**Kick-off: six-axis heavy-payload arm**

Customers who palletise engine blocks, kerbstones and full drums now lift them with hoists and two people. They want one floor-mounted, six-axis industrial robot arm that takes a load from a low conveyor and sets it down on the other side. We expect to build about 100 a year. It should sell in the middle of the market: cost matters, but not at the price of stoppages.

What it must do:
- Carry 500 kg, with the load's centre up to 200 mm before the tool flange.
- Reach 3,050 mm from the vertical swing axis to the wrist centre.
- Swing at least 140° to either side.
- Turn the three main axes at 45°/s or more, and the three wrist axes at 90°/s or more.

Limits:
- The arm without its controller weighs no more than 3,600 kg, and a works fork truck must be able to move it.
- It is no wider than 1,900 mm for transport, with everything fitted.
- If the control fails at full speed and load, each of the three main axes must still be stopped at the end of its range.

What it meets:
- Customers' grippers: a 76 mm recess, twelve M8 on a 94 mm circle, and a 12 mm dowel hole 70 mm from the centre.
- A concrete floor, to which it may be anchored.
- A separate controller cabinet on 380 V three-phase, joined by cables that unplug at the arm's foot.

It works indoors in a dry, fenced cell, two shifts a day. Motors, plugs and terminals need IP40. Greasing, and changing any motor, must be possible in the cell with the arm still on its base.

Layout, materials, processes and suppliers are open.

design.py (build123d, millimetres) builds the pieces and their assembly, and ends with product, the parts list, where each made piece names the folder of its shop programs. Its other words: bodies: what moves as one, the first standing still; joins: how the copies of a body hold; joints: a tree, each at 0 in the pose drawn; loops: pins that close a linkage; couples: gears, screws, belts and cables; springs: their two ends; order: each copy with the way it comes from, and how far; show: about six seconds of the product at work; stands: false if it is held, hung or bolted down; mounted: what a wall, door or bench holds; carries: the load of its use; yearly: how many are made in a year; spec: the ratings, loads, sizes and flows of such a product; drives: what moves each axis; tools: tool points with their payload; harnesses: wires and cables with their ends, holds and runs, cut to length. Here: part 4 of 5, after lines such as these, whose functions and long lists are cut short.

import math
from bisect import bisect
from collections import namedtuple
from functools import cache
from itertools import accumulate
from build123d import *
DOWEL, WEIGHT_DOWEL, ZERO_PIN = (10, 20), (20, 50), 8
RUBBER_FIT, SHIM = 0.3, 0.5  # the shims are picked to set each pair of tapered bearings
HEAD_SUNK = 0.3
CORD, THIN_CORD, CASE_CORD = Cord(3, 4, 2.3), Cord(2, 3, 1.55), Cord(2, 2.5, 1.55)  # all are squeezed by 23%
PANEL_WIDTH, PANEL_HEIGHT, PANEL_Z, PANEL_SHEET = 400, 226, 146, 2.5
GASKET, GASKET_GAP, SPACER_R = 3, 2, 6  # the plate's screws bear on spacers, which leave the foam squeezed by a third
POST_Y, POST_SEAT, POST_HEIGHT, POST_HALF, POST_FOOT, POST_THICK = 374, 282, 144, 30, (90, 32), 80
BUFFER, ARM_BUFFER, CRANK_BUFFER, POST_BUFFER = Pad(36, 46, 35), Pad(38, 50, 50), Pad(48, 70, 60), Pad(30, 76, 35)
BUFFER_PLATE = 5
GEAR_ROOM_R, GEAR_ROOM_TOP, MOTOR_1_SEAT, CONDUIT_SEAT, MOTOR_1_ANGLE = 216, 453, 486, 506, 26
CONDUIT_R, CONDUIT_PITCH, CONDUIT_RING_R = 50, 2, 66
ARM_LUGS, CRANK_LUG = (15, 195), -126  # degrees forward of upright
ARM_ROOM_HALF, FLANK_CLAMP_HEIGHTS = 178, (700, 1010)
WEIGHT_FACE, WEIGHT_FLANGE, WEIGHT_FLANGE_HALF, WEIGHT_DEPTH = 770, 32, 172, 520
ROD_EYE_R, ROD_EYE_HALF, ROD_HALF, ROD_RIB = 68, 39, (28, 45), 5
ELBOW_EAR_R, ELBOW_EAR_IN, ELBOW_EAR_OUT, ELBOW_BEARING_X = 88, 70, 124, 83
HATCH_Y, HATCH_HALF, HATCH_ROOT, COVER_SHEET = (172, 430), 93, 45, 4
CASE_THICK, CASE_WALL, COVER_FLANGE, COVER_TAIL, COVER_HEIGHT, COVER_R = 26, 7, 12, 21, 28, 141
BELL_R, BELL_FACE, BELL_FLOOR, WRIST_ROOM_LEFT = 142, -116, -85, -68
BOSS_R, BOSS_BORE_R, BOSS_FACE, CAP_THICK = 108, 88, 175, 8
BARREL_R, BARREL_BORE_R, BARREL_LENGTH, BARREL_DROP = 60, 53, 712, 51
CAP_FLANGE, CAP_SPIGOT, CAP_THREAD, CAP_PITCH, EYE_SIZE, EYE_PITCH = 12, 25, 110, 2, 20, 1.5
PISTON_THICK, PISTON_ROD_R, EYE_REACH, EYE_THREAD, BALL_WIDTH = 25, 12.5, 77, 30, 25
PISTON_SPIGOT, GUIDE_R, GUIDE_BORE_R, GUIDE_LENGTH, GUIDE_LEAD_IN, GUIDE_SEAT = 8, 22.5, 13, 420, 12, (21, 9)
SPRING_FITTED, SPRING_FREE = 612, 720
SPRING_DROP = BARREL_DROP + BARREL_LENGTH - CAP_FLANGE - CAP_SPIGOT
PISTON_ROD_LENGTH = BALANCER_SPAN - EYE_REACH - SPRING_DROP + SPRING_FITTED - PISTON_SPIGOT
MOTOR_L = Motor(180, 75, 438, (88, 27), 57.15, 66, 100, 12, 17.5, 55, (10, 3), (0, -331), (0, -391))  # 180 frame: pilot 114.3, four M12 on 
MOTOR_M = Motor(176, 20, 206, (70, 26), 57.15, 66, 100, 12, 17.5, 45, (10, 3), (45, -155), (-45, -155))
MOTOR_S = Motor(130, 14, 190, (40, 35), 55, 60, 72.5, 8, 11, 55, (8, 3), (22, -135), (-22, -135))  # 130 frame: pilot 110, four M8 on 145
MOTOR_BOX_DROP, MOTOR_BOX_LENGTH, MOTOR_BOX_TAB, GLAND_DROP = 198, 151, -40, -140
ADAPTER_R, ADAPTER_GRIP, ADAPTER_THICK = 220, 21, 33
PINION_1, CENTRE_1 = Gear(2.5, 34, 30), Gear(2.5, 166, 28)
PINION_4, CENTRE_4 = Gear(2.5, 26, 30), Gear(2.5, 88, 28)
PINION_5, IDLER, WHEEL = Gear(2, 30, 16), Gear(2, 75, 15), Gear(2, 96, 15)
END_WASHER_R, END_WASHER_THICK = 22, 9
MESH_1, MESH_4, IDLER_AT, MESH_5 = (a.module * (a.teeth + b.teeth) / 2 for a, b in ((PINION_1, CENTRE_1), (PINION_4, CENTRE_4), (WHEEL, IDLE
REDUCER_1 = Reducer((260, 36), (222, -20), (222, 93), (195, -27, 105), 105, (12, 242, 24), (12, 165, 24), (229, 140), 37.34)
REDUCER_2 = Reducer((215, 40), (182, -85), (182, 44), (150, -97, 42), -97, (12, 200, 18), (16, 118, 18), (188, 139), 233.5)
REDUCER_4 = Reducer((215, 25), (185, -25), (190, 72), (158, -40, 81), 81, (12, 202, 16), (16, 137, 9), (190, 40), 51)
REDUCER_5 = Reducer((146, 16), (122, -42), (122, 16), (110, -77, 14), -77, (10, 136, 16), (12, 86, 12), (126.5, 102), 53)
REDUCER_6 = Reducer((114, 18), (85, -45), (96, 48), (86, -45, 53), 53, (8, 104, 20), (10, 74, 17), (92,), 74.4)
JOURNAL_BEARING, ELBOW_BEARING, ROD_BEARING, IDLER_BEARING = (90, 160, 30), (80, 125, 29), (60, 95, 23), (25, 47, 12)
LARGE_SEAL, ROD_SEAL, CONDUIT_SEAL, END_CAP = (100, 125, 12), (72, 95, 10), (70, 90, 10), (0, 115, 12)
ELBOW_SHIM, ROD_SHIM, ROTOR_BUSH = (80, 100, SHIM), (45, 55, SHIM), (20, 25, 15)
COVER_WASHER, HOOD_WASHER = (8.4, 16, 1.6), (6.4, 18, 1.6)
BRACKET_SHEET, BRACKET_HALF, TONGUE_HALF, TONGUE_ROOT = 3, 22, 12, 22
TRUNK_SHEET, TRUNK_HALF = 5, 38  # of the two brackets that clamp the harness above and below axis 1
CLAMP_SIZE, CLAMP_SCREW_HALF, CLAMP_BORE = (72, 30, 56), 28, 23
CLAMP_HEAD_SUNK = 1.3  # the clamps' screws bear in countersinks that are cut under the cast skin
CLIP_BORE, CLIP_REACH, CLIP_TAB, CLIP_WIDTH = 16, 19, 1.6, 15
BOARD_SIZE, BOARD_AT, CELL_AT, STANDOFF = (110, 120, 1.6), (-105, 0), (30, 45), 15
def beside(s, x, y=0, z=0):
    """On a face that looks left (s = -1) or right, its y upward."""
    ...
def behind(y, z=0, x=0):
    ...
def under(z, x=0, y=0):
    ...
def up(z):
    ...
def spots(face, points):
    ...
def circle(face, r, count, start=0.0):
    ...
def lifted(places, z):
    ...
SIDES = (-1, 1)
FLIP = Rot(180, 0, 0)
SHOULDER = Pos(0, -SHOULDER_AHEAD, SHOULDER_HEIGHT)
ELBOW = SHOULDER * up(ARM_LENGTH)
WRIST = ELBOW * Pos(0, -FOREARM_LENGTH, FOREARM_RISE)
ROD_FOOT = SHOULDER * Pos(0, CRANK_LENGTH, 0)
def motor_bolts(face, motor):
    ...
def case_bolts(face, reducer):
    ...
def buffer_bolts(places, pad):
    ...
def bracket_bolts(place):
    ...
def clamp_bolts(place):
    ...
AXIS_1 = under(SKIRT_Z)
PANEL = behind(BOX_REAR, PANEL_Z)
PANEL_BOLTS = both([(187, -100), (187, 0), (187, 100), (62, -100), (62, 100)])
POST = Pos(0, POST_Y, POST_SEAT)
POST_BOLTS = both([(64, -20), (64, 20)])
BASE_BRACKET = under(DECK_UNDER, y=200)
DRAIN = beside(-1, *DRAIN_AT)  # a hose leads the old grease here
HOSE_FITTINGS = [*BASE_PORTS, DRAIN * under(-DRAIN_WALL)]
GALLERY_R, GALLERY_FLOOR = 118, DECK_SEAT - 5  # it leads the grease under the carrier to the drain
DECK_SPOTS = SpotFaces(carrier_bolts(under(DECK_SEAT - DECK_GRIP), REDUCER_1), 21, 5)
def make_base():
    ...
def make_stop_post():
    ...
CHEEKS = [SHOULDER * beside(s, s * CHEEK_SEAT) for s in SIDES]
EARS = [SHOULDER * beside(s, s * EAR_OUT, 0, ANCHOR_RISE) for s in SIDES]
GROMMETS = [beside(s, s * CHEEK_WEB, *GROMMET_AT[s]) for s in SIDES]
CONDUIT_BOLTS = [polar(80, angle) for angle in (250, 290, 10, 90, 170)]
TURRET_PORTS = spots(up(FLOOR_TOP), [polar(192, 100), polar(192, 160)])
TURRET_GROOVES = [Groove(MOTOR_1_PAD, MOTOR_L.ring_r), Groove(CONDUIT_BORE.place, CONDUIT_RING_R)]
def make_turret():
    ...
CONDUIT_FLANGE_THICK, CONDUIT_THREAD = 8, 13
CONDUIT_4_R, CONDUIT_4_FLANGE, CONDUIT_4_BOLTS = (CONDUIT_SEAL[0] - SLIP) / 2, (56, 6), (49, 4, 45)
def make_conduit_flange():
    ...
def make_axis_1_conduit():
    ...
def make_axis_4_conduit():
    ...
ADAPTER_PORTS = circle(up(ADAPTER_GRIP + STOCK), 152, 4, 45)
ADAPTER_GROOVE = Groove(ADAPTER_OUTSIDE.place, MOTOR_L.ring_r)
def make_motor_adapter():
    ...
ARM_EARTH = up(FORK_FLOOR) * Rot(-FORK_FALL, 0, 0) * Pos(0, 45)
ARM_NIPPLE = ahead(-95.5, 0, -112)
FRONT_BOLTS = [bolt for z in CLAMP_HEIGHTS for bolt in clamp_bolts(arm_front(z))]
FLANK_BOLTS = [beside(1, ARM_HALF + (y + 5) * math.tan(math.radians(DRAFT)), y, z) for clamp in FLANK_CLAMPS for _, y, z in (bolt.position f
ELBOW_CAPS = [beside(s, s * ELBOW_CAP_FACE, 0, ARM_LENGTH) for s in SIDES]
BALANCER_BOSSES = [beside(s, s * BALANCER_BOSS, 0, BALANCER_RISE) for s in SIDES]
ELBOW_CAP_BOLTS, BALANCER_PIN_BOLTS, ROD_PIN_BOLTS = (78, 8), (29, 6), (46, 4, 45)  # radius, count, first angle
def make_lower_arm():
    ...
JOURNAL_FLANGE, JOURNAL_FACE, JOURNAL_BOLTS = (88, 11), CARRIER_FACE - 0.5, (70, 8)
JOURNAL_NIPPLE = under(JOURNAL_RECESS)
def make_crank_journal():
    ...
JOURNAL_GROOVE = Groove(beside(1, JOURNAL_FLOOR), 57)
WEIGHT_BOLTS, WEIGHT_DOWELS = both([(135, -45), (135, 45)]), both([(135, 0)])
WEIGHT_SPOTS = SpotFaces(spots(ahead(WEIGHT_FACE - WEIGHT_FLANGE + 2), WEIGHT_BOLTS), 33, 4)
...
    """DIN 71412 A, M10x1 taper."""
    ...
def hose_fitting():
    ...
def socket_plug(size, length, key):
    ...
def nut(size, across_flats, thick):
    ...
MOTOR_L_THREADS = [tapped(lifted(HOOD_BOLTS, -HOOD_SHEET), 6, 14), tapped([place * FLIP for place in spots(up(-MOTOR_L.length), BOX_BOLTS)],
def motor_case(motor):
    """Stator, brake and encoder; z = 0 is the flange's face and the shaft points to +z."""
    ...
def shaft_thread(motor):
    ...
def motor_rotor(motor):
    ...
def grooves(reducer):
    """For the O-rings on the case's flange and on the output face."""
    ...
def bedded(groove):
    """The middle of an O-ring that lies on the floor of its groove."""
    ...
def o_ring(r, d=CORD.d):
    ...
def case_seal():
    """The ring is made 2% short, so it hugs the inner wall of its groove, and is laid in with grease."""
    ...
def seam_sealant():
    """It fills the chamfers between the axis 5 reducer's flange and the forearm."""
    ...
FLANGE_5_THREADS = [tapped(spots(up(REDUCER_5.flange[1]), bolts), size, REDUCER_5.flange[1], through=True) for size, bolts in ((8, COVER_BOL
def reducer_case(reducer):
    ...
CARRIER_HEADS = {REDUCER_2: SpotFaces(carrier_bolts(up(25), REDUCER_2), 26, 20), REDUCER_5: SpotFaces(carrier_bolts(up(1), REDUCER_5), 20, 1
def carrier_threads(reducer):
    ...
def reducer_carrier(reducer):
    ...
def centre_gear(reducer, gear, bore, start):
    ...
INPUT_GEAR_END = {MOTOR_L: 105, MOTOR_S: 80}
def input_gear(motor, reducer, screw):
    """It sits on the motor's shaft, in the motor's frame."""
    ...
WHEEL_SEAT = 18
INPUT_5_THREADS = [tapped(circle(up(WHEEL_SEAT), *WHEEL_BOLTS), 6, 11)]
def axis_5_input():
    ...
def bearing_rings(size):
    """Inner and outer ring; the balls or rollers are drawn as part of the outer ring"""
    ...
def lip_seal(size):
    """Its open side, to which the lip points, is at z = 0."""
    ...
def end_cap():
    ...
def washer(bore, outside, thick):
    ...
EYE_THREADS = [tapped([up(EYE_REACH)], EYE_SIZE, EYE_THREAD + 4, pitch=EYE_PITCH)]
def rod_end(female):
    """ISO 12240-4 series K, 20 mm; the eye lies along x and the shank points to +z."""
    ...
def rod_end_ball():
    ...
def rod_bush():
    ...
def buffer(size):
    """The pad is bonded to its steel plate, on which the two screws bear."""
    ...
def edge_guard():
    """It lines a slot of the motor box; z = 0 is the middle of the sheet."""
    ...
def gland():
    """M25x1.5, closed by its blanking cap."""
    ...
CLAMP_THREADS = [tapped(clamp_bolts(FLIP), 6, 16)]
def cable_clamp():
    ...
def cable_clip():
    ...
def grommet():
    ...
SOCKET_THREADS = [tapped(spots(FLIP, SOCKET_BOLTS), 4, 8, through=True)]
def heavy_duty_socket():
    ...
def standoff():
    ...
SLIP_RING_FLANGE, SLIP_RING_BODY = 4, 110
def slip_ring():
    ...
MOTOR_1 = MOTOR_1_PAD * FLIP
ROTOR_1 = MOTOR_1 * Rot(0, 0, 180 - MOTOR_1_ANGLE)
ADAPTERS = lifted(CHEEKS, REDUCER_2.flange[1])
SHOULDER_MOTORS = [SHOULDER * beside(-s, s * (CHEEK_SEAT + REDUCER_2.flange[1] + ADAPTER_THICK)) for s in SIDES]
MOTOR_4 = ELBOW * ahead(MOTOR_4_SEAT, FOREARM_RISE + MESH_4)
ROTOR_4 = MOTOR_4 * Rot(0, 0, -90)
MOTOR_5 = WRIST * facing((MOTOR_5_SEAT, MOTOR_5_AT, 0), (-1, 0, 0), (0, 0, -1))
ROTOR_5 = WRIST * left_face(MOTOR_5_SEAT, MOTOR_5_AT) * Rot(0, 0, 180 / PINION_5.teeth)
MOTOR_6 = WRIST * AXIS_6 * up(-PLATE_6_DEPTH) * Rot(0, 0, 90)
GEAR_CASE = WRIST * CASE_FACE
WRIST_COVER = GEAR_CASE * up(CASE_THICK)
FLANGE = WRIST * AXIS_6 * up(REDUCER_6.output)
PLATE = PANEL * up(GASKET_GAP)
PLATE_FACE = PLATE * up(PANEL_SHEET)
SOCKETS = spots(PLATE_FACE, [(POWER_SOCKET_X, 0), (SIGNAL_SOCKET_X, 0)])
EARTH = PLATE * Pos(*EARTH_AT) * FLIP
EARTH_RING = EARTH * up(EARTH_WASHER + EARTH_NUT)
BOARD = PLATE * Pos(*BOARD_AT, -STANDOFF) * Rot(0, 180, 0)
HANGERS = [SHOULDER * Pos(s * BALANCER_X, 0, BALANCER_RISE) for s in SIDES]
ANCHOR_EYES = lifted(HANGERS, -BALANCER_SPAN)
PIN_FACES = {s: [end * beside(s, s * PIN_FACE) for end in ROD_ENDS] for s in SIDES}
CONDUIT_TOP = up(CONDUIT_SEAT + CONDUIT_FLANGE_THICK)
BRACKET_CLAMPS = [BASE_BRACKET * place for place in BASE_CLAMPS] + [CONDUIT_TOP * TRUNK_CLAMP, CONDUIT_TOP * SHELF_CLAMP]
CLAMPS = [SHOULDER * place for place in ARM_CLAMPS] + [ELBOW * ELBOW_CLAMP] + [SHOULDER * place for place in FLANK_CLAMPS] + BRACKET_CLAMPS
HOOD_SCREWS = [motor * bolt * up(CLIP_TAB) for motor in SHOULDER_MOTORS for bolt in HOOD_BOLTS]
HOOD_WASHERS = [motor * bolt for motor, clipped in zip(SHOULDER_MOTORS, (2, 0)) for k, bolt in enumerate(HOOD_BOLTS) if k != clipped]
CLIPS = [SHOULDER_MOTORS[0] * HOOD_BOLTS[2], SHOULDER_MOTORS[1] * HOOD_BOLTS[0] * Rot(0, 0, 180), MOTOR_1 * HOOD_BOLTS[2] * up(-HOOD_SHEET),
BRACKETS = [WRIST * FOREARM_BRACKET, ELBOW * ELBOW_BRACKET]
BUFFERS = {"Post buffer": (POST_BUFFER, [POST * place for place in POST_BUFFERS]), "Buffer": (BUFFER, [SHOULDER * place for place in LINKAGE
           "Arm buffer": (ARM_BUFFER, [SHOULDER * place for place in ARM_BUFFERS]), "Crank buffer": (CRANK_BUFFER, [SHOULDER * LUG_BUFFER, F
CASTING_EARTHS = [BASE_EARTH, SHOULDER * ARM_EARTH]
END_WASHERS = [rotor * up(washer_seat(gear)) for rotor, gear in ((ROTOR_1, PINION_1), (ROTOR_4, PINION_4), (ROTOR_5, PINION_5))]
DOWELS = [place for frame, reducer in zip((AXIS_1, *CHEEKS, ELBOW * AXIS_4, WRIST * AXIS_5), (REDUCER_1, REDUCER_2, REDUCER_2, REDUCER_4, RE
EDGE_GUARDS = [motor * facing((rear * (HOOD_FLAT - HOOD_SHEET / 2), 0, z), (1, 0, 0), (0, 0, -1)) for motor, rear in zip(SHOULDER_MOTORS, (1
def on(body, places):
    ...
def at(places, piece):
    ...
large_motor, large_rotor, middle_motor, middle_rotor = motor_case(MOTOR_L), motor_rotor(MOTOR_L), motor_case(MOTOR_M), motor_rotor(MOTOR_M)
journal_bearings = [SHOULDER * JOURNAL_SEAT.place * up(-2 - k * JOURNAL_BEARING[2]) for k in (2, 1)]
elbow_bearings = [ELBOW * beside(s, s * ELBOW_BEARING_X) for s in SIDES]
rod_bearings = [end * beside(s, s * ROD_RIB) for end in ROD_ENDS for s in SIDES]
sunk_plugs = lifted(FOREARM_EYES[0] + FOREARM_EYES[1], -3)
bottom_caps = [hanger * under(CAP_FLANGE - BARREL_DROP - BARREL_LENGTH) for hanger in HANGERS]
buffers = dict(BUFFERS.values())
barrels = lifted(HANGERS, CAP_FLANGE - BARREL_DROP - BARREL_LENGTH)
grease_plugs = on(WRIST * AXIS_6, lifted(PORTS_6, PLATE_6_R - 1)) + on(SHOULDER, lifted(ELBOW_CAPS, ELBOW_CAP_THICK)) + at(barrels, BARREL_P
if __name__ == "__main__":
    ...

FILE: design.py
    assembly = Compound(children=[
        Location() * make_base(),  # Base-1
        POST * make_stop_post(),  # Stop post-1
        *at(spots(POST * up(POST_FOOT[1]), POST_BOLTS), cap_screw(20, 60)),  # Post screw
        *at(buffers[POST_BUFFER], buffer(POST_BUFFER)),  # Post buffer
        *at(buffers[BUFFER], buffer(BUFFER)),  # Buffer
        *at(buffers[ARM_BUFFER], buffer(ARM_BUFFER)),  # Arm buffer
        *at(buffers[CRANK_BUFFER], buffer(CRANK_BUFFER)),  # Crank buffer
        *at([bolt for size, places in buffers.items() for bolt in buffer_bolts(lifted(places, BUFFER_PLATE), size)], cap_screw(6, 16)),  # Buffer screw
        *at(lifted(DOWELS, -DOWEL[1] / 2), dowel(*DOWEL)),  # Dowel
        *at(HOSE_FITTINGS, hose_fitting()),  # Hose fitting

        PANEL * make_plate_gasket(),  # Plate gasket-1
        *at(spots(PANEL, PANEL_BOLTS), washer(6.4, 2 * SPACER_R, GASKET_GAP)),  # Gasket spacer
        PLATE * make_connector_plate(),  # Connector plate-1
        *at(spots(PLATE_FACE, PANEL_BOLTS), button_screw(16)),  # Plate screw
        SOCKETS[0] * heavy_duty_socket(),  # Power socket-1
        SOCKETS[1] * heavy_duty_socket(),  # Signal socket-1
        *at([place for socket in SOCKETS for place in spots(socket * under(-PANEL_SHEET), SOCKET_BOLTS)], cap_screw(4, 10)),  # Socket screw
        PLATE_FACE * Pos(*EARTH_AT) * cap_screw(6, 20),  # Earth stud-1
        *at([EARTH, *CASTING_EARTHS], washer(6.4, 11, EARTH_WASHER)),  # Toothed washer
        *at(lifted(CASTING_EARTHS, EARTH_WASHER + 1), cap_screw(6, 12)),  # Earth screw
        *at([EARTH * up(EARTH_WASHER), EARTH_RING * up(1)], nut(6, 10, EARTH_NUT)),  # Earth nut
        *at(spots(BOARD * up(-STANDOFF), BOARD_BOLTS), standoff()),  # Standoff
        BOARD * make_battery_board(),  # Battery board-1
        *at(spots(BOARD * under(-STANDOFF - PANEL_SHEET), BOARD_BOLTS) + spots(BOARD * up(BOARD_SIZE[2]), BOARD_BOLTS), cap_screw(3, 8)),  # Board screw

        AXIS_1 * reducer_case(REDUCER_1),  # Axis 1 reducer case-1
        AXIS_1 * reducer_carrier(REDUCER_1),  # Axis 1 carrier-1
        AXIS_1 * Rot(0, 0, 180 / CENTRE_1.teeth - MOTOR_1_ANGLE) * centre_gear(REDUCER_1, CENTRE_1, 55, -63),  # Axis 1 centre gear-1
        AXIS_1 * bedded(grooves(REDUCER_1)[0]) * o_ring(REDUCER_1.rings[0]),  # Axis 1 case O-ring-1
        AXIS_1 * bedded(grooves(REDUCER_1)[1]) * o_ring(REDUCER_1.rings[1]),  # Axis 1 output O-ring-1
        *at(case_bolts(AXIS_1 * up(REDUCER_1.flange[1]), REDUCER_1) + DECK_SPOTS.places, cap_screw(12, 55)),  # Axis 1 screw
        *at([under(GALLERY_FLOOR)] + at(elbow_bearings, under(ELBOW_EAR_OUT - ELBOW_BEARING_X)), lip_seal(LARGE_SEAL)),  # Large lip seal
        Location() * make_turret(),  # Turret-1
        bedded(TURRET_GROOVES[1]) * o_ring(CONDUIT_RING_R),  # Conduit O-ring-1
        *at([bedded(TURRET_GROOVES[0]), *at(ADAPTERS, bedded(ADAPTER_GROOVE)), ELBOW * bedded(MOTOR_4_GROOVE), WRIST * bedded(MOTOR_5_GROOVE)], o_ring(MOTOR_L.ring_r)),  # Motor O-ring
        up(CONDUIT_SEAT) * make_conduit_flange(),  # Conduit flange-1
        up(CONDUIT_SEAT + 2) * make_axis_1_conduit(),  # Axis 1 conduit-1
        CONDUIT_TOP * make_turret_bracket(),  # Turret bracket-1
        *at(spots(CONDUIT_TOP * up(TRUNK_SHEET), CONDUIT_BOLTS[:2]) + spots(CONDUIT_TOP, CONDUIT_BOLTS[2:]), cap_screw(8, 25)),  # Conduit screw
        *at(GROMMETS, grommet()),  # Grommet
        *at([MOTOR_1, *SHOULDER_MOTORS], large_motor),  # Large motor
        *at([ROTOR_1, *SHOULDER_MOTORS], large_rotor),  # Large rotor
        *at([place for motor in (MOTOR_1, *SHOULDER_MOTORS) for place in motor_bolts(motor * under(-MOTOR_L.flange), MOTOR_L)], cap_screw(12, 90)),  # Large motor screw
        ROTOR_1 * make_axis_1_pinion(),  # Axis 1 pinion-1
        *at(END_WASHERS, make_end_washer()),  # End washer
        *at(lifted(END_WASHERS, END_WASHER_THICK - HEAD_SUNK), sunk_screw(10, 30, 6)),  # Pinion screw

        *at(CHEEKS, reducer_case(REDUCER_2)),  # Shoulder reducer case
        *at(CHEEKS, reducer_carrier(REDUCER_2)),  # Shoulder carrier
        *at(SHOULDER_MOTORS, input_gear(MOTOR_L, REDUCER_2, 10)),  # Shoulder input gear
        *at(lifted(SHOULDER_MOTORS, INPUT_GEAR_END[MOTOR_L]), cap_screw(10, 70)),  # Input gear screw
        *at([cheek * bedded(grooves(REDUCER_2)[0]) for cheek in CHEEKS], o_ring(REDUCER_2.rings[0])),  # Shoulder case O-ring
        *at([cheek * bedded(grooves(REDUCER_2)[1]) for cheek in CHEEKS], o_ring(REDUCER_2.rings[1])),  # Shoulder output O-ring
        *at([cheek * place for cheek in CHEEKS for place in CARRIER_HEADS[REDUCER_2].places], cap_screw(16, 150)),  # Shoulder carrier screw
        *at(ADAPTERS, make_motor_adapter()),  # Motor adapter
        *at([place for adapter in ADAPTERS for place in case_bolts(adapter * up(ADAPTER_GRIP), REDUCER_2)], cap_screw(12, 80)),  # Adapter screw
        *at(SHOULDER_MOTORS, make_motor_hood()),  # Motor hood
        *at(lifted(SHOULDER_MOTORS, HOOD_END), make_hood_end()),  # Hood end
        SHOULDER_MOTORS[0] * make_left_motor_box(),  # Left motor box-1
        SHOULDER_MOTORS[1] * make_right_motor_box(),  # Right motor box-1
        *at(EDGE_GUARDS, edge_guard()),  # Edge guard
        *at(HOOD_SCREWS, button_screw(12)),  # Hood screw
        *at(HOOD_WASHERS, washer(*HOOD_WASHER)),  # Hood washer
        *at(CLIPS, cable_clip()),  # Cable clip
        *at(lifted(CLIPS[2:], CLIP_TAB), button_screw(12)),  # Clip screw
        *at([motor * place * FLIP for motor in SHOULDER_MOTORS for place in spots(up(BOX_START), BOX_BOLTS)], button_screw(12)),  # Box screw
        *at([motor * under(BOX_START, 0, GLAND_DROP) for motor in SHOULDER_MOTORS] + on(ELBOW, ELBOW_FITTINGS), gland()),  # Gland
        *at([motor * Pos(0, GLAND_DROP, HOOD_END) for motor in SHOULDER_MOTORS], nut(25, 32, 6)),  # Gland nut

        SHOULDER * make_lower_arm(),  # Lower arm-1
        *at(journal_bearings, bearing_rings(JOURNAL_BEARING)[0]),  # Journal bearing inner
        *at(journal_bearings, bearing_rings(JOURNAL_BEARING)[1]),  # Journal bearing outer
        *at(CLAMPS, cable_clamp()),  # Cable clamp
        *at(lifted(on(SHOULDER, FRONT_BOLTS) + on(ELBOW, POCKET_BOLTS) + on(SHOULDER, FLANK_BOLTS), -CLAMP_HEAD_SUNK), sunk_screw(6, 35, 4)),  # Clamp screw
        *at([place for clamp in BRACKET_CLAMPS for place in clamp_bolts(clamp * under(-TRUNK_SHEET))], button_screw(16)),  # Trunk screw
        SHOULDER * make_crank(),  # Crank-1
        SHOULDER * beside(1, JOURNAL_FACE) * make_crank_journal(),  # Crank journal-1
        SHOULDER * bedded(JOURNAL_GROOVE) * o_ring(JOURNAL_GROOVE.r),  # Journal O-ring-1
        *at(circle(SHOULDER * beside(1, JOURNAL_FACE - HEAD_SUNK), *JOURNAL_BOLTS), sunk_screw(12, 30, 8)),  # Journal screw
        SHOULDER * Pos(0, WEIGHT_FACE, 0) * make_counterweight(),  # Counterweight-1
        *at(on(SHOULDER, WEIGHT_SPOTS.places), cap_screw(20, 60)),  # Counterweight screw
        *at(spots(SHOULDER * behind(WEIGHT_FACE - WEIGHT_DOWEL[1] / 2), WEIGHT_DOWELS), dowel(*WEIGHT_DOWEL)),  # Counterweight dowel
        ROD_FOOT * make_link_rod(),  # Link rod-1
        *at(on(ROD_FOOT, ROD_NIPPLES) + on(SHOULDER, [ARM_NIPPLE, beside(1, JOURNAL_FACE) * JOURNAL_NIPPLE]), grease_nipple()),  # Grease nipple
        *at(rod_bearings, bearing_rings(ROD_BEARING)[0]),  # Rod bearing inner
        *at(rod_bearings, bearing_rings(ROD_BEARING)[1]),  # Rod bearing outer
        *at(at(rod_bearings, under(ROD_EYE_HALF - ROD_RIB)), lip_seal(ROD_SEAL)),  # Rod lip seal
        *at(PIN_FACES[1], make_rod_pin()),  # Rod pin
        *at([place for face in PIN_FACES[1] for place in circle(face * up(ROD_PIN_FLANGE[1]), *ROD_PIN_BOLTS)], cap_screw(8, 25)),  # Rod pin screw
        *at(lifted(PIN_FACES[-1], PIN_CAP_FLOOR - SHIM), washer(*ROD_SHIM)),  # Rod shim
        *at(PIN_FACES[-1], make_pin_cap()),  # Pin cap
        *at(lifted(PIN_FACES[-1], ROD_PIN_FLANGE[1]), cap_screw(16, 50)),  # Pin cap screw

        *at(on(SHOULDER, BALANCER_BOSSES), make_balancer_pin()),  # Balancer pin
        *at([place for face in BALANCER_BOSSES for place in circle(SHOULDER * face * up(PIN_FLANGE), *BALANCER_PIN_BOLTS)], cap_screw(8, 25)),  # Balancer pin screw
        *at([ear * FLIP for ear in EARS], make_anchor_pin()),  # Anchor pin
        *at([ear * FLIP for ear in EARS], make_anchor_spacer()),  # Anchor spacer
        *at([eye * beside(1, 0) for eye in HANGERS], rod_end_ball()),  # Upper ball
        *at([eye * beside(1, 0) for eye in ANCHOR_EYES], rod_end_ball()),  # Lower ball
        *at([eye * beside(s, s * BALL_WIDTH / 2) for eye, s in zip(HANGERS + ANCHOR_EYES, (-1, 1, 1, -1))], nut(20, 30, 10)),  # Eye nut
        *at([hanger * FLIP for hanger in HANGERS], rod_end(False)),  # Upper rod end
        *at(lifted(HANGERS, -BARREL_DROP), nut(20, 30, 10)),  # Jam nut
        *at(ANCHOR_EYES, rod_end(True)),  # Lower rod end
        *at(lifted(HANGERS, -BARREL_DROP - CAP_FLANGE), make_top_cap()),  # Top cap
        *at(barrels, make_barrel()),  # Barrel
        *at(bottom_caps, make_bottom_cap()),  # Bottom cap
        *at(lifted(bottom_caps, BUSH_START), rod_bush()),  # Rod bush
        *at(lifted(HANGERS, -SPRING_DROP), make_balancer_spring()),  # Balancer spring
        *at(lifted(HANGERS, -SPRING_DROP), make_spring_guide()),  # Spring guide
        *at(lifted(HANGERS, -SPRING_DROP), make_inner_spring()),  # Inner spring
        *at(lifted(HANGERS, SPRING_FITTED - SPRING_DROP), make_piston()),  # Piston
        *at(lifted(ANCHOR_EYES, EYE_REACH), make_piston_rod()),  # Piston rod

        ELBOW * make_elbow_housing(),  # Elbow housing-1
        *at([ELBOW * beside(s, s * ELBOW_EAR_IN) for s in SIDES], end_cap()),  # End cap
        *at(lifted(elbow_bearings, ELBOW_BEARING[2]), washer(*ELBOW_SHIM)),  # Elbow shim
        *at(elbow_bearings, bearing_rings(ELBOW_BEARING)[0]),  # Elbow bearing inner
        *at(elbow_bearings, bearing_rings(ELBOW_BEARING)[1]),  # Elbow bearing outer
        *at(on(SHOULDER, ELBOW_CAPS), make_elbow_pin()),  # Elbow pin
        *at(on(SHOULDER, ELBOW_CAPS), make_elbow_cap()),  # Elbow cap
        *at([SHOULDER * cap * place for cap in ELBOW_CAPS for place in ELBOW_CAP_SPOTS.places], cap_screw(10, 25)),  # Elbow cap screw
        ELBOW * HOUSING_BACK * make_elbow_cover(),  # Elbow cover-1
        *at(spots(ELBOW * HOUSING_BACK * up(COVER_SHEET), ELBOW_COVER_BOLTS), button_screw(16)),  # Elbow cover screw
        BASE_BRACKET * make_base_bracket(),  # Base bracket-1
        BRACKETS[0] * make_cable_bracket(),  # Cable bracket-1
        BRACKETS[1] * make_elbow_bracket(),  # Elbow bracket-1
        *at([place for foot in (BASE_BRACKET * up(TRUNK_SHEET), *lifted(BRACKETS, BRACKET_SHEET)) for place in bracket_bolts(foot)], cap_screw(6, 12)),  # Bracket screw
        ELBOW * AXIS_4 * reducer_case(REDUCER_4),  # Axis 4 reducer case-1
        ELBOW * AXIS_4 * reducer_carrier(REDUCER_4),  # Axis 4 carrier-1
        ELBOW * AXIS_4 * Rot(0, 0, 90 + 180 / CENTRE_4.teeth) * centre_gear(REDUCER_4, CENTRE_4, 38, -75),  # Axis 4 centre gear-1
        ELBOW * AXIS_4 * bedded(grooves(REDUCER_4)[0]) * o_ring(REDUCER_4.rings[0]),  # Axis 4 case O-ring-1
        ELBOW * AXIS_4 * bedded(grooves(REDUCER_4)[1]) * o_ring(REDUCER_4.rings[1]),  # Axis 4 output O-ring-1
        *at(case_bolts(ELBOW * AXIS_4 * up(REDUCER_4.flange[1]), REDUCER_4), cap_screw(12, 45)),  # Axis 4 screw
        ELBOW * AXIS_4 * up(REDUCER_4.output) * make_axis_4_conduit(),  # Axis 4 conduit-1
        *at(circle(ELBOW * AXIS_4 * up(REDUCER_4.output + CONDUIT_4_FLANGE[1]), *CONDUIT_4_BOLTS), cap_screw(6, 16)),  # Axis 4 conduit screw
        ELBOW * SEAL_4_BORE.place * up(-14) * lip_seal(CONDUIT_SEAL),  # Conduit lip seal-1
        *at([MOTOR_4, MOTOR_5], middle_motor),  # Middle motor
        *at([ROTOR_4, ROTOR_5], middle_rotor),  # Middle rotor
        *at([place for motor in (MOTOR_4, MOTOR_5) for place in motor_bolts(motor * under(-MOTOR_M.flange), MOTOR_M)], cap_screw(12, 35)),  # Middle motor screw
        ROTOR_4 * make_axis_4_pinion(),  # Axis 4 pinion-1

        WRIST * make_forearm(),  # Forearm-1
        *at(on(WRIST, ROOT_SPOTS.places), cap_screw(16, 45)),  # Forearm screw
        WRIST * HATCH * make_forearm_cover(),  # Forearm cover-1
        *at(spots(WRIST * HATCH * up(COVER_SHEET), HATCH_BOLTS), button_screw(16)),  # Forearm cover screw
        WRIST * AXIS_5 * reducer_case(REDUCER_5),  # Axis 5 reducer case-1
        WRIST * AXIS_5 * reducer_carrier(REDUCER_5),  # Axis 5 carrier-1
        WRIST * AXIS_5 * axis_5_input(),  # Axis 5 input shaft-1
        WRIST * AXIS_5 * bedded(grooves(REDUCER_5)[0]) * o_ring(REDUCER_5.rings[0]),  # Axis 5 case O-ring-1
        WRIST * AXIS_5 * bedded(grooves(REDUCER_5)[1]) * o_ring(REDUCER_5.rings[1]),  # Axis 5 output O-ring-1
        *at(spots(GEAR_CASE, SUNK_BOLTS), cap_screw(10, 35)),  # Sunk screw
        *at(on(WRIST * AXIS_5, CARRIER_HEADS[REDUCER_5].places), cap_screw(12, 90)),  # Wrist screw
        WRIST * AXIS_5 * up(WHEEL_SEAT) * make_axis_5_wheel(),  # Axis 5 wheel-1
        *at(circle(WRIST * AXIS_5 * up(WHEEL_SEAT + WHEEL_WEB), *WHEEL_BOLTS), cap_screw(6, 16)),  # Wheel screw
        GEAR_CASE * Pos(IDLER_AT, 0) * make_idler_pin(),  # Idler pin-1
        GEAR_CASE * Pos(IDLER_AT, 0, IDLER_COLLAR) * bearing_rings(IDLER_BEARING)[0],  # Idler bearing inner-1
        GEAR_CASE * Pos(IDLER_AT, 0, IDLER_COLLAR) * bearing_rings(IDLER_BEARING)[1],  # Idler bearing outer-1
        GEAR_CASE * Pos(IDLER_AT, 0, IDLER_TOP - IDLER.width) * make_idler(),  # Idler-1
        GEAR_CASE * Pos(IDLER_AT, 0, IDLER_TOP + IDLER_CORD / 2) * o_ring((IDLER_BEARING[0] + IDLER_CORD) / 2, IDLER_CORD),  # Idler O-ring-1
        ROTOR_5 * make_axis_5_pinion(),  # Axis 5 pinion-1
        GEAR_CASE * make_gear_case(),  # Gear case-1
        GEAR_CASE * up(CASE_CORD.depth - CASE_CORD.d / 2) * case_seal(),  # Gear case seal-1
        GEAR_CASE * seam_sealant(),  # Seam sealant-1
        GEAR_CASE * bedded(SLIP_RING_GROOVE) * o_ring(SLIP_RING_GROOVE.r, THIN_CORD.d),  # Slip ring O-ring-1
        *at(on(GEAR_CASE, CASE_SPOTS.places), cap_screw(6, 30)),  # Gear case screw
        WRIST_COVER * slip_ring()[0],  # Slip ring stator-1
        WRIST_COVER * slip_ring()[1],  # Slip ring rotor-1
        *at(circle(WRIST_COVER * up(SLIP_RING_FLANGE), *SLIP_RING_BOLTS), cap_screw(4, 10)),  # Slip ring screw
        WRIST_COVER * make_wrist_cover(),  # Wrist cover-1
        *at(spots(WRIST_COVER * up(COVER_FLANGE), COVER_BOLTS), washer(*COVER_WASHER)),  # Wrist cover washer
        *at(spots(WRIST_COVER * up(COVER_FLANGE + COVER_WASHER[2]), COVER_BOLTS), cap_screw(8, 50)),  # Wrist cover screw

        WRIST * make_wrist_body(),  # Wrist body-1
        WRIST * beside(1, BELL_FLOOR + 2) * washer(ROTOR_BUSH[0] - RUBBER_FIT, ROTOR_BUSH[1] + RUBBER_FIT, ROTOR_BUSH[2]),  # Rotor bush-1
        WRIST * BOSS_SEAT.place * make_wrist_cap(),  # Wrist cap-1
        *at(on(WRIST, lifted(WRIST_PORTS, -0.5)), socket_plug(16, 10, 8)),  # Wrist plug
        *at(circle(WRIST * BOSS_SEAT.place * up(CAP_THICK), *CAP_BOLTS), cap_screw(6, 16)),  # Wrist cap screw
        WRIST * AXIS_6 * make_axis_6_plate(),  # Axis 6 plate-1
        WRIST * AXIS_6 * bedded(PLATE_6_GROOVE) * o_ring(MOTOR_S.ring_r),  # Small motor O-ring-1
        MOTOR_6 * motor_case(MOTOR_S),  # Small motor-1
        MOTOR_6 * motor_rotor(MOTOR_S),  # Small rotor-1
        *at(motor_bolts(MOTOR_6 * under(-MOTOR_S.flange), MOTOR_S), cap_screw(8, 25)),  # Small motor screw
        MOTOR_6 * input_gear(MOTOR_S, REDUCER_6, 6),  # Axis 6 input gear-1
        MOTOR_6 * up(INPUT_GEAR_END[MOTOR_S]) * cap_screw(6, 40),  # Axis 6 input screw-1
        WRIST * AXIS_6 * reducer_case(REDUCER_6),  # Axis 6 reducer case-1
        WRIST * AXIS_6 * reducer_carrier(REDUCER_6),  # Axis 6 carrier-1
        WRIST * AXIS_6 * bedded(grooves(REDUCER_6)[0]) * o_ring(REDUCER_6.rings[0]),  # Axis 6 case O-ring-1
        *at(case_bolts(WRIST * AXIS_6 * up(REDUCER_6.flange[1]), REDUCER_6), cap_screw(8, 40)),  # Axis 6 screw
        FLANGE * make_tool_flange(),  # Tool flange-1
        *at(on(FLANGE, TOOL_FLANGE_SPOTS.places), cap_screw(10, 30)),  # Flange screw
        *at([DRAIN] + TURRET_PORTS + on(ADAPTERS[0], ADAPTER_PORTS) + on(ADAPTERS[1], ADAPTER_PORTS) + on(ELBOW, HOUSING_PORTS) + on(GEAR_CASE, CASE_PORTS) + on(WRIST, WRIST_EYES + sunk_plugs) + grease_plugs, socket_plug(10, 7, 5)),  # Plug
    ])


# ================================================================ product
def copies(name, first, last=None):
    """copies("Pin", 3) is Pin-1 to Pin-3; copies("Pin", 2, 3) is Pin-2 and Pin-3."""
    return [f"{name}-{k}" for k in (range(first, last + 1) if last else range(1, first + 1))]


def point(place, x=0, y=0, z=0):
    return [round(v, 3) for v in (place * Pos(x, y, z)).position]


def way(place, x=0, y=0, z=0):
    return [round(b - a, 4) for a, b in zip(place.position, (place * Pos(x, y, z)).position)]


def female(drillings):
    return [{"male": False, "d": hole.tap, "pitch": hole.pitch, "from": point(place), "to": point(place, z=-hole.thread)} for hole in drillings for place in hole.places]


def thread(male, d, pitch, start, end):
    return {"male": male, "d": d, "pitch": pitch, "from": [0, 0, start], "to": [0, 0, end]}


def made(material, finish, *names, **more):
    return {name: {"folder": name.lower().replace(" ", "_"), "material": material, "finish": finish, **more} for name in names}


def unit(sold_as, finish, parts):
    """parts: name, grams and, if it has any, its threads."""
    return {name: {"bought": sold_as, "finish": finish, "material": "steel", "grams": grams, **({"threads": more[0]} if more else {})} for name, grams, *more in parts}


def screws(finish, sizes):
    return {name: {"bought": size, "finish": finish} for name, size in sizes.items()}


RED, BLACK, DARK, BRIGHT = "#e8191f paint", "#202022 paint", "blackened steel", "zinc steel"
PIECES = {
    **made("ductile iron", BLACK, "Base", "Motor adapter"),
    **made("ductile iron", RED, "Turret", "Lower arm", "Crank", "Link rod", "Elbow housing", "Forearm", "Wrist body"),
    **made("cast iron", RED, "Counterweight"),
    **made("steel C45", DARK, "Elbow cap", "Tool flange", "Pin cap", "End washer"),
    **made("steel C45", BRIGHT, "Axis 6 plate"),
    **made("alloy steel 42CrMo4", DARK, "Elbow pin", "Rod pin", "Crank journal", "Idler pin"),
    **made("alloy steel 42CrMo4", DARK, "Balancer pin", threads=[thread(True, EYE_SIZE, EYE_PITCH, UPPER_PIN_END - PIN_THREAD - 2, UPPER_PIN_END)]),
    **made("alloy steel 42CrMo4", DARK, "Anchor pin", threads=[thread(True, EYE_SIZE, EYE_PITCH, ANCHOR_PIN_END - PIN_THREAD - 2, ANCHOR_PIN_END)]),
    **made("case-hardening steel 16MnCr5", "steel", "Axis 1 pinion", "Axis 4 pinion", "Axis 5 pinion", "Idler", "Axis 5 wheel"),
    **made("aluminium 6061-T6", "aluminium", "Gear case"),
    **made("aluminium 6061-T6", "aluminium", "Conduit flange", threads=[thread(False, 2 * CONDUIT_R, CONDUIT_PITCH, -15, CONDUIT_THREAD - 15)]),
    **made("aluminium 6061-T6", "#3c3d40 paint", "Wrist cover"),
    **made("aluminium 6061-T6", BLACK, "Wrist cap"),
    **made("structural steel S355", DARK, "Stop post"),
    **made("structural steel S355", DARK, "Axis 1 conduit", threads=[thread(True, 2 * CONDUIT_R, CONDUIT_PITCH, -CONDUIT_THREAD - 4 * CONDUIT_PITCH, -4.5)]),
    **made("structural steel S355", DARK, "Axis 4 conduit"),
    **made("structural steel S355", BLACK, "Barrel", threads=[thread(False, CAP_THREAD, CAP_PITCH, 0, CAP_SPIGOT + 1), thread(False, CAP_THREAD, CAP_PITCH, TUBE_LENGTH - CAP_SPIGOT - 1, TUBE_LENGTH)]),
    **made("steel C45", BLACK, "Top cap", "Bottom cap", threads=[thread(True, CAP_THREAD, CAP_PITCH, -CAP_SPIGOT, -THREAD_RELIEF)]),
    **made("cast iron", "steel", "Piston", threads=[thread(False, EYE_SIZE, EYE_PITCH, -PISTON_SPIGOT, PISTON_THICK)]),
    **made("steel C45", "chrome", "Piston rod", threads=[thread(True, EYE_SIZE, EYE_PITCH, -EYE_THREAD, -THREAD_RELIEF), thread(True, EYE_SIZE, EYE_PITCH, PISTON_ROD_LENGTH + THREAD_RELIEF, PISTON_ROD_LENGTH + PISTON_THICK)]),
    **made("spring steel", DARK, "Balancer spring"),

    **made("steel DC01", BLACK, "Motor hood", "Hood end", "Left motor box", "Right motor box", "Connector plate"),
    **made("mild steel S235", BLACK, "Turret bracket"),
    **made("steel DC01", BLACK, "Cable bracket", "Elbow bracket"),
    **made("aluminium 5052-H32", BLACK, "Elbow cover", "Forearm cover"),
    **made("foam", "black rubber", "Plate gasket"),  # closed-cell EPDM
    **made("FR4", "green", "Battery board"),
    **made("alloy steel 42CrMo4", DARK, "Anchor spacer"),
    **made("spring steel", DARK, "Inner spring"),
    **made("acetal (POM)", "white plastic", "Spring guide"),
    **made("mild steel S235", BLACK, "Base bracket"),
    **unit("AC servo motor, 180 frame, 380 V 10 kW 21 A, 48 N m (peak 119), 2000 rpm (top 3000), 24 V brake, absolute encoder, oil-tight shaft", BLACK,
           [("Large motor", 41000, female(MOTOR_L_THREADS)), ("Large rotor", 12000, female(shaft_thread(MOTOR_L)))]),
    **unit("AC servo motor, 176 frame, 380 V 7.5 kW 15 A, 24 N m (peak 60), 3000 rpm, 24 V brake, absolute encoder, oil-tight shaft", BLACK,
           [("Middle motor", 18000), ("Middle rotor", 5000, female(shaft_thread(MOTOR_M)))]),
    **unit("AC servo motor, 130 frame, 380 V 3 kW 7 A, 14.3 N m (peak 43), 2000 rpm (top 3000), 24 V brake, absolute encoder, oil-tight shaft", BLACK,
           [("Small motor", 10500), ("Small rotor", 2500, female(shaft_thread(MOTOR_S)))]),
    **unit("hollow cycloidal reducer, 520 frame, 4900 N m, ratio 37.34, tapered roller main bearings for 44 kN m", "steel",
           [("Axis 1 reducer case", 45000), ("Axis 1 carrier", 105000, female(carrier_threads(REDUCER_1))), ("Axis 1 centre gear", 28000)]),
    **unit("cycloidal reducer, 430 frame, 9000 N m, ratio 233.5", "steel", [("Shoulder reducer case", 45000), ("Shoulder carrier", 69000), ("Shoulder input gear", 1600)]),
    **unit("hollow cycloidal reducer, 430 frame, 3136 N m, ratio 51", "steel",
           [("Axis 4 reducer case", 28000), ("Axis 4 carrier", 54000, female(carrier_threads(REDUCER_4))), ("Axis 4 centre gear", 8000)]),
    **unit("compact cycloidal reducer with a bored input shaft, 292 frame, 2850 N m, ratio 53", "steel",
           [("Axis 5 reducer case", 6300, female(FLANGE_5_THREADS)), ("Axis 5 carrier", 23500), ("Axis 5 input shaft", 1500, female(INPUT_5_THREADS))]),
    **unit("cycloidal reducer, 228 frame, 1600 N m, ratio 74.4", "steel", [("Axis 6 reducer case", 5700), ("Axis 6 carrier", 14000, female(carrier_threads(REDUCER_6))), ("Axis 6 input gear", 450)]),
    **unit("ball bearing 6218-2RS, 90 x 160 x 30", "steel", [("Journal bearing inner", 900), ("Journal bearing outer", 1300)]),
    **unit("tapered roller bearing 32016 X, 80 x 125 x 29", "steel", [("Elbow bearing inner", 480), ("Elbow bearing outer", 790)]),
    **unit("tapered roller bearing 32012 X, 60 x 95 x 23", "steel", [("Rod bearing inner", 220), ("Rod bearing outer", 380)]),
    **unit("ball bearing 6005 C4, 25 x 47 x 12", "steel", [("Idler bearing inner", 22), ("Idler bearing outer", 58)]),
    **unit("rod end bearing 20 mm, male M20x1.5", DARK, [("Upper rod end", 270, [thread(True, EYE_SIZE, EYE_PITCH, 32, EYE_REACH)]), ("Upper ball", 90)]),
    **unit("rod end bearing 20 mm, female M20x1.5", BRIGHT, [("Lower rod end", 330, female(EYE_THREADS)), ("Lower ball", 90)]),
    **unit("capsule slip ring, oil-tight, 4 x 25 A 600 V, 2 x 2 A, and a screened signal section of 7 x 2 A", "aluminium", [("Slip ring stator", 220), ("Slip ring rotor", 80)]),
    **unit("heavy-duty socket 24 B, six modules of 3 x 40 A and 4 x 10 A, PE bar of nine terminals, 690 V", "grey paint", [("Power socket", 420, female(SOCKET_THREADS))]),
    **unit("heavy-duty socket 24 B, 32 x 10 A, coded", "grey paint", [("Signal socket", 400, female(SOCKET_THREADS))]),
    **unit("DIN 906 plug M10x1", DARK, [("Plug", 4, [thread(True, 10, 1, 0, -7)])]),
    **unit("DIN 906 plug M16x1.5", DARK, [("Wrist plug", 13, [thread(True, 16, 1.5, 0, -10)])]),
    **unit("grease nipple DIN 71412 A M10x1", BRIGHT, [("Grease nipple", 7, [thread(True, 10, 1, 0, -5.5)])]),
    **unit("straight fitting M10x1 for 10 mm hose", BRIGHT, [("Hose fitting", 22, [thread(True, 10, 1, 0, -7)])]),
    **{name: {"bought": "ISO2338 {}x{}".format(*size)} for name, size in (("Dowel", DOWEL), ("Counterweight dowel", WEIGHT_DOWEL))},
    **{name: {"bought": f"shaft seal {size[0]} x {size[1]} x {size[2]} NBR", "material": "rubber NBR", "finish": "black rubber", "grams": grams}
       for name, size, grams in (("Large lip seal", LARGE_SEAL, 70), ("Rod lip seal", ROD_SEAL, 45), ("Conduit lip seal", CONDUIT_SEAL, 40))},
    **{f"{name} {face} O-ring": {"bought": f"ORING {2 * r - CORD.d:g}x{CORD.d}"}
       for name, reducer in (("Axis 1", REDUCER_1), ("Shoulder", REDUCER_2), ("Axis 4", REDUCER_4), ("Axis 5", REDUCER_5), ("Axis 6", REDUCER_6)) for face, r in zip(("case", "output"), reducer.rings)},
    **{f"{name} O-ring": {"bought": f"ORING {2 * r - d:g}x{d:g}"} for name, r, d in (
        ("Motor", MOTOR_L.ring_r, CORD.d), ("Small motor", MOTOR_S.ring_r, CORD.d), ("Conduit", CONDUIT_RING_R, CORD.d), ("Journal", JOURNAL_GROOVE.r, CORD.d),
        ("Slip ring", SLIP_RING_GROOVE.r, THIN_CORD.d), ("Idler", (IDLER_BEARING[0] + IDLER_CORD) / 2, IDLER_CORD))},
    "Gear case seal": {"bought": "endless NBR round cord 2 mm", "material": "rubber NBR", "finish": "black rubber", "grams": 4},
    "Seam sealant": {"bought": "oil-resistant RTV flange sealant", "material": "silicone", "finish": "grey rubber", "grams": 1},
    "Edge guard": {"bought": "U-channel edge grommet for 1.5 mm sheet", "material": "rubber NBR", "finish": "black rubber", "grams": 5},
    "End cap": {"bought": "sealing end cap 115 x 12 NBR", "material": "rubber NBR", "finish": "black rubber", "grams": 80},
    "Rotor bush": {"bought": "NBR drive bush for a 20 shaft in a 25 bore", "material": "rubber NBR", "finish": "black rubber", "grams": 5},
    **{name: {"bought": "shim ring DIN 988 {} x {} x {}".format(*size), "material": "steel", "finish": "steel", "grams": grams} for name, size, grams in (("Elbow shim", ELBOW_SHIM, 11), ("Rod shim", ROD_SHIM, 3))},
    "Gasket spacer": {"bought": "spacer washer 6.4 x 12 x 2", "material": "steel", "finish": BRIGHT, "grams": 1.3},
    "Rod bush": {"bought": "sintered bronze bush 25 x 32 x 25", "material": "sintered bronze", "finish": "bronze", "grams": 52},
    **{name: {"bought": "stop pad {} x {} x {}, polyurethane 60 Shore D on a steel plate".format(*BUFFERS[name][0]), "material": "TPU", "finish": f"{colour} plastic", "grams": grams}
       for name, colour, grams in (("Buffer", "#7a4a12", 115), ("Arm buffer", "#e8191f", 165), ("Crank buffer", "black", 340), ("Post buffer", "#7a4a12", 160))},
    "Wrist cover washer": {"bought": "ISO7089 M8", "finish": BRIGHT},  # these and the hood's come captive on their screws
    "Hood washer": {"bought": "large washer ISO 7093, {} x {} x {}".format(*HOOD_WASHER), "material": "steel", "finish": DARK, "grams": 2.8},
    "Gland": {"bought": "cable gland M25x1.5 with blanking cap", "material": "PA6", "finish": "black plastic", "grams": 35, "threads": [thread(True, 25, 1.5, 0, -10)]},
    "Gland nut": {"bought": "gland locknut M25x1.5", "material": "PA6", "finish": "black plastic", "grams": 4, "threads": [thread(False, 25, 1.5, 0, 6)]},
    "Cable clamp": {"bought": f"rubber-lined hinged cable clamp {CLAMP_BORE} mm with M6 inserts", "material": "PA6", "finish": "black plastic", "grams": 90, "threads": female(CLAMP_THREADS)},
    "Cable clip": {"bought": f"rubber-lined P-clip {CLIP_BORE} mm for M6", "material": "steel", "finish": "black rubber", "grams": 9},
    "Grommet": {"bought": "split cable grommet 36 mm", "material": "rubber NBR", "finish": "black rubber", "grams": 35},
    "Toothed washer": {"bought": "toothed lock washer DIN 6797 A 6.4", "material": "steel", "finish": BRIGHT, "grams": 0.3},
    "Standoff": {"bought": "hexagon spacer M3 x 15", "material": "brass", "finish": "brass", "grams": 3, "threads": [thread(False, 3, 0.5, 0, STANDOFF)]},
    # Screws of M8 and over are class 12.9 (10.9 where zinc plated). All threads but the earth's are set with anaerobic locker, which also seals those that reach grease.
    **screws(BRIGHT, {
        "Adapter screw": "ISO4762 M12x80", "Large motor screw": "ISO4762 M12x90", "Balancer pin screw": "ISO4762 M8x25", "Axis 4 screw": "ISO4762 M12x45", "Forearm screw": "ISO4762 M16x45",
        "Wrist cover screw": "ISO4762 M8x50", "Gear case screw": "ISO4762 M6x30", "Wrist cap screw": "ISO4762 M6x16", "Axis 6 screw": "ISO4762 M8x40", "Flange screw": "ISO4762 M10x30",
        "Clamp screw": "ISO10642 M6x35", "Plate screw": "ISO7380 M6x16", "Elbow cover screw": "ISO7380 M6x16", "Forearm cover screw": "ISO7380 M6x16", "Socket screw": "ISO4762 M4x10",
        "Board screw": "ISO4762 M3x8", "Earth stud": "ISO4762 M6x20", "Earth nut": "ISO4032 M6", "Earth screw": "ISO4762 M6x12",
        "Counterweight screw": "ISO4762 M20x60", "Rod pin screw": "ISO4762 M8x25", "Pin cap screw": "ISO4762 M16x50"}),
    **screws(DARK, {
        "Post screw": "ISO4762 M20x60", "Axis 1 screw": "ISO4762 M12x55", "Conduit screw": "ISO4762 M8x25", "Input gear screw": "ISO4762 M10x70",
        "Pinion screw": "ISO10642 M10x30", "Journal screw": "ISO10642 M12x30", "Buffer screw": "ISO4762 M6x16", "Trunk screw": "ISO7380 M6x16",
        "Shoulder carrier screw": "ISO4762 M16x150", "Hood screw": "ISO7380 M6x12", "Box screw": "ISO7380 M6x12", "Clip screw": "ISO7380 M6x12", "Eye nut": "ISO4035 M20x1.5", "Elbow cap screw": "ISO4762 M10x25",
        "Bracket screw": "ISO4762 M6x12", "Middle motor screw": "ISO4762 M12x35", "Sunk screw": "ISO4762 M10x35", "Wrist screw": "ISO4762 M12x90", "Wheel screw": "ISO4762 M6x16",
        "Slip ring screw": "ISO4762 M4x10", "Small motor screw": "ISO4762 M8x25", "Axis 6 input screw": "ISO4762 M6x40", "Axis 4 conduit screw": "ISO4762 M6x16", "Jam nut": "ISO4035 M20x1.5"}),
}

ABOVE, BELOW, LEFT, RIGHT, FRONT, REAR = [0, 0, 1], [0, 0, -1], [-1, 0, 0], [1, 0, 0], [0, -1, 0], [0, 1, 0]
HANDS = ((1, "left", LEFT, RIGHT), (2, "right", RIGHT, LEFT))  # number of the copies, side, outward, inward
BODIES = {"base": []}


def put(side, travel, *bodies_and_copies):
    """A step of the order: a body, then what is put on it, and so on."""
    step = []
    for body, names in zip(bodies_and_copies[::2], bodies_and_copies[1::2]):
        names = [names] if isinstance(names, str) else names
        BODIES.setdefault(body, []).extend(names)
        step += names
    return {"put": step, "from": side, "travel": travel} if side else {"put": step}


def led_in(path, *bodies_and_copies):
    return {**put(None, 0, *bodies_and_copies), "path": path}


def first(*bodies_and_copies):
    return put(None, 0, *bodies_and_copies)


def bench(name, side, travel, *steps, **more):
    """Built aside, then put in as one."""
    return [{"group": name, "steps": list(steps)}, {"put": ["@" + name], **({"from": side, "travel": travel} if side else {}), **more}]


def pinion_drive(axis, body, motor, rotor, place, k, travel):
    turning, end = f"axis {axis} rotor", way(place, z=1)
    return [put(way(place, z=-1), travel, body, f"Motor O-ring-{axis}"),
            *bench(f"axis {axis} motor", way(place, z=-1), travel, first(body, motor, turning, rotor), put(end, 70, turning, f"Axis {axis} pinion-1"),
                   put(end, 30, turning, f"End washer-{k}"), put(end, 45, turning, f"Pinion screw-{k}"))]


def dowel_steps(axis, case_body, carrier_body):
    return [put(way(DOWELS[k - 1], z=-1), 20, body, f"Dowel-{k}") for k, body in ((2 * axis - 1, case_body), (2 * axis, carrier_body))]


def buffer_steps(body, *names):
    pads = [(f"{name}-{k}", place) for name, (_, places) in BUFFERS.items() for k, place in enumerate(places, 1)]
    return [step for k, (name, place) in enumerate(pads, 1) if name in names for step in (
        put(way(place, z=1), 15, body, name), put(way(place, z=1), 75, body, copies("Buffer screw", 2 * k - 1, 2 * k)))]


def bracket_clamp_steps(body, *numbers):
    before = len(CLAMPS) - len(BRACKET_CLAMPS)
    return [step for k in numbers for step in (
        put(way(BRACKET_CLAMPS[k - 1], z=1), 20, body, f"Cable clamp-{before + k}"), put(way(BRACKET_CLAMPS[k - 1], z=-1), 25, body, copies("Trunk screw", 2 * k - 1, 2 * k)))]


def shoulder_drive(k, side, out, inward):
    link, rotor = ("lower arm", "axis 2 rotor") if k == 1 else ("crank", "axis 3 rotor")
    return [
        *bench(f"{side} reducer", out, 200, first("turret", f"Shoulder reducer case-{k}", link, f"Shoulder carrier-{k}"),
               put(inward, 20, link, f"Shoulder output O-ring-{k}"), put(out, 20, "turret", f"Shoulder case O-ring-{k}"), *dowel_steps(k + 1, "turret", link)),
        put(out, 180, link, copies("Shoulder carrier screw", 18 * k - 17, 18 * k)),
        put(out, 40, "turret", f"Motor adapter-{k}"),
        put(out, 100, "turret", copies("Adapter screw", 18 * k - 17, 18 * k) + copies("Plug", 4 * k, 4 * k + 3) + [f"Motor O-ring-{k + 1}"]),
        *bench(f"{side} motor", out, 130, first("turret", f"Large motor-{k + 1}", rotor, f"Large rotor-{k + 1}"), put(inward, 60, rotor, f"Shoulder input gear-{k}"), put(inward, 80, rotor, f"Input gear screw-{k}")),
        put(out, 100, "turret", copies("Large motor screw", 4 * k + 1, 4 * k + 4)),
        *bench(f"{side} hood", out, 300, first("turret", f"Motor hood-{k}"), put(out, 20, "turret", f"Hood end-{k}")), put(REAR, 20, "turret", f"Cable clip-{k}"),
        *[put(way(HOOD_WASHERS[n - 1], z=1), 20, "turret", f"Hood washer-{n}") for n in range(5 * k - 4, 5 * k + 1)],
        put(way(SHOULDER_MOTORS[k - 1], x=-1), 20, "turret", copies("Hood screw", 6 * k - 5, 6 * k - 4)),
        put(way(SHOULDER_MOTORS[k - 1], x=1), 20, "turret", copies("Hood screw", 6 * k - 3, 6 * k - 2)),
        put(ABOVE, 20, "turret", copies("Hood screw", 6 * k - 1, 6 * k)),
    ]


def rod_eye_steps(k, link):
    return [step for n, side in ((2 * k - 1, LEFT), (2 * k, RIGHT)) for step in (put(side, 50, "rod", f"Rod bearing outer-{n}", link, f"Rod bearing inner-{n}"), put(side, 20, "rod", f"Rod lip seal-{n}"))]


def rod_pin_steps(k, link):
    return [put(RIGHT, 200, link, f"Rod pin-{k}"), put(RIGHT, 40, link, copies("Rod pin screw", 4 * k - 3, 4 * k)),
            put(LEFT, 40, link, f"Rod shim-{k}"), put(LEFT, 90, link, f"Pin cap-{k}"), put(LEFT, 60, link, f"Pin cap screw-{k}")]


def springs_of(k):
    return [f"{name} spring-{k}" for name in ("Balancer", "Inner")]


def balancer_steps(k, side, out, inward):
    barrel, piston = f"{side} barrel", f"{side} piston"
    return [
        put(out, 30, "lower arm", f"Balancer pin-{k}"), put(out, 40, "lower arm", copies("Balancer pin screw", 6 * k - 5, 6 * k)),
        *bench(f"{side} balancer", out, 150, first(barrel, f"Barrel-{k}"), put(REAR, 15, barrel, f"Plug-{k + 31}"),
               *bench(f"{side} bottom cap", BELOW, 480, first(barrel, f"Bottom cap-{k}"), put(ABOVE, 50, barrel, f"Rod bush-{k}"), put(ABOVE, 20, barrel, f"Spring guide-{k}")),
               put(ABOVE, 700, barrel, springs_of(k)),
               *bench(f"{side} piston", ABOVE, 850, first(piston, f"Piston rod-{k}"), put(ABOVE, 40, piston, f"Piston-{k}")),
               put(ABOVE, 40, barrel, f"Top cap-{k}"),  # while a hollow jack draws the rod down by an extension on its thread
               *bench(f"{side} hanger", ABOVE, 40, first(barrel, f"Upper rod end-{k}", "lower arm", f"Upper ball-{k}"), put(BELOW, 45, barrel, f"Jam nut-{k}")),
               put(BELOW, 40, piston, f"Lower rod end-{k}", "turret", f"Lower ball-{k}"),
               turn={"at": point(HANGERS[k - 1]), "axis": RIGHT, "angle": -8}),
        put(FRONT, 70, "turret", f"Anchor spacer-{k}"), put(out, 100, "turret", f"Anchor pin-{k}"), put(out, 20, "lower arm", f"Eye nut-{k}"), put(inward, 18, "turret", f"Eye nut-{k + 2}"),
    ]


def motor_box_steps(k, side, out, inward):
    return [*bench(f"{side} box", BELOW, 200, first("turret", f"{side.title()} motor box-1"), put(out, 20, "turret", f"Gland-{k}"), put(inward, 15, "turret", f"Gland nut-{k}"),
                   put(ABOVE, 90, "turret", copies("Edge guard", 2 * k - 1, 2 * k))),
            put(out, 20, "turret", copies("Box screw", 2 * k - 1, 2 * k))]


ORDER = [
    first("base", "Base-1"), put(ABOVE, 90, "base", "Large lip seal-1"),
    *bench("turret", ABOVE, 120, first("turret", "Turret-1"),
           *bench("axis 1 reducer", BELOW, 90, first("turret", "Axis 1 reducer case-1", "base", "Axis 1 carrier-1", "axis 1 gear", "Axis 1 centre gear-1"),
                  put(ABOVE, 80, "turret", "Axis 1 case O-ring-1"), put(BELOW, 20, "base", "Axis 1 output O-ring-1"), *dowel_steps(1, "turret", "base")),
           put(BELOW, 80, "turret", copies("Axis 1 screw", 24))),
    put(BELOW, 320, "base", copies("Axis 1 screw", 25, 48)), *bench("base bracket", BELOW, 260, first("base", "Base bracket-1"), *bracket_clamp_steps("base", 2)),
    put(BELOW, 270, "base", copies("Bracket screw", 2) + ["Hose fitting-1", "Toothed washer-2"]),
    led_in([[0, 8, 0], [0, 0, -160]], "base", "Cable clamp-6"), led_in([[0, -160, 0], [0, 0, -160]], "base", copies("Trunk screw", 2)),
    put(BELOW, 270, "base", "Earth screw-1"), put(RIGHT, 30, "base", "Hose fitting-2"), put(LEFT, 20, "base", "Plug-1"),
    put(ABOVE, 30, "base", "Stop post-1"), put(ABOVE, 70, "base", copies("Post screw", 4)), *buffer_steps("base", *copies("Post buffer", 2)),
    put(ABOVE, 20, "turret", "Conduit O-ring-1"), *bench("conduit", ABOVE, 280, first("turret", "Conduit flange-1"), put(BELOW, 30, "turret", "Axis 1 conduit-1")),
    *bench("turret bracket", ABOVE, 20, first("turret", "Turret bracket-1"), *bracket_clamp_steps("turret", 3, 4),
           put(ABOVE, 20, "turret", copies("Cable clip", 5, 6)), put(ABOVE, 20, "turret", copies("Clip screw", 3, 4))),
    put(ABOVE, 120, "turret", copies("Conduit screw", 5) + copies("Plug", 2, 3)), *buffer_steps("turret", "Crank buffer-2"),
    put(LEFT, 80, "turret", "Grommet-1"), put(RIGHT, 80, "turret", "Grommet-2"), put(ABOVE, 20, "turret", "Cable clip-4"), put(ABOVE, 20, "turret", "Clip screw-2"),

    *bench("lower arm", way(Rot(ARM_LUGS[0], 0, 0), z=1), 560, first("lower arm", "Lower arm-1"),
           *[put(RIGHT, 80, "lower arm", f"Journal bearing outer-{k}", "crank", f"Journal bearing inner-{k}") for k in (1, 2)],
           *buffer_steps("lower arm", *copies("Buffer", 3), *copies("Arm buffer", 4)), put(FRONT, 20, "lower arm", "Grease nipple-3"),
           *[put(way(ARM_EARTH, z=1), 20, "lower arm", name) for name in ("Toothed washer-3", "Earth screw-2")],
           *[led_in([[-130, 0, 0], way(CLAMPS[0], y=z - 320), [0, -300, 0]], "lower arm", f"Cable clamp-{k}") for k, z in zip((4, 5), FLANK_CLAMP_HEIGHTS)],
           put(RIGHT, 45, "lower arm", copies("Clamp screw", 7, 10)),
           put(way(CLAMPS[0], y=1), 150, "lower arm", "Cable clamp-1"), put(way(CLAMPS[1], y=-1), 100, "lower arm", "Cable clamp-2"), put(way(CLAMPS[0], z=-1), 45, "lower arm", copies("Clamp screw", 4))),
    *shoulder_drive(*HANDS[0]),
    # the arm now stands on its reducer; the crank comes in under the horn, and the journal slides through the right cheek and the crank into the arm's bearings
    *bench("crank", None, 0, first("crank", "Crank-1"), *buffer_steps("crank", "Crank buffer-1"), put(RIGHT, 30, "crank", "Journal O-ring-1"), path=[[0, 0, -75], [0, 800, 0]]),
    *bench("journal", RIGHT, 270, first("crank", "Crank journal-1"), put(LEFT, 40, "crank", "Grease nipple-4")), put(RIGHT, 40, "crank", copies("Journal screw", 8)),
    *shoulder_drive(*HANDS[1]),

    *bench("elbow housing", ABOVE, 250, first("elbow", "Elbow housing-1"), put(BELOW, 180, "elbow", "Cable clamp-3"), put(REAR, 45, "elbow", copies("Clamp screw", 5, 6)),
           *[step for k, _, out, _ in HANDS for step in (put(out, 70, "elbow", f"End cap-{k}"), put(out, 50, "elbow", f"Elbow bearing outer-{k}", "lower arm", f"Elbow bearing inner-{k}"),
                                                         put(out, 20, "lower arm", f"Elbow shim-{k}"), put(out, 20, "elbow", f"Large lip seal-{k + 1}"))]),
    *[step for k, _, out, _ in HANDS for step in (*bench(f"elbow pin {k}", out, 140, first("lower arm", f"Elbow pin-{k}"), put(out, 20, "lower arm", f"Elbow cap-{k}")),
                                                  put(out, 40, "lower arm", copies("Elbow cap screw", 8 * k - 7, 8 * k) + [f"Plug-{k + 29}"]))],
    *bench("link rod", ABOVE, 1700, first("rod", "Link rod-1"), *rod_eye_steps(1, "crank"), *rod_eye_steps(2, "elbow")),
    *rod_pin_steps(1, "crank"), *rod_pin_steps(2, "elbow"), put(REAR, 20, "rod", copies("Grease nipple", 2)),
    *bench("counterweight", REAR, 50, first("crank", "Counterweight-1"), put(FRONT, 40, "crank", copies("Counterweight dowel", 2))), put(FRONT, 70, "crank", copies("Counterweight screw", 4)),
    *pinion_drive(1, "turret", "Large motor-1", "Large rotor-1", ROTOR_1, 1, 90), put(ABOVE, 100, "turret", copies("Large motor screw", 4)),
    put(RIGHT, 20, "turret", "Cable clip-3"), put(RIGHT, 20, "turret", "Clip screw-1"),

    put(REAR, 290, "elbow", ["Conduit lip seal-1", *copies("Plug", 12, 15)]),
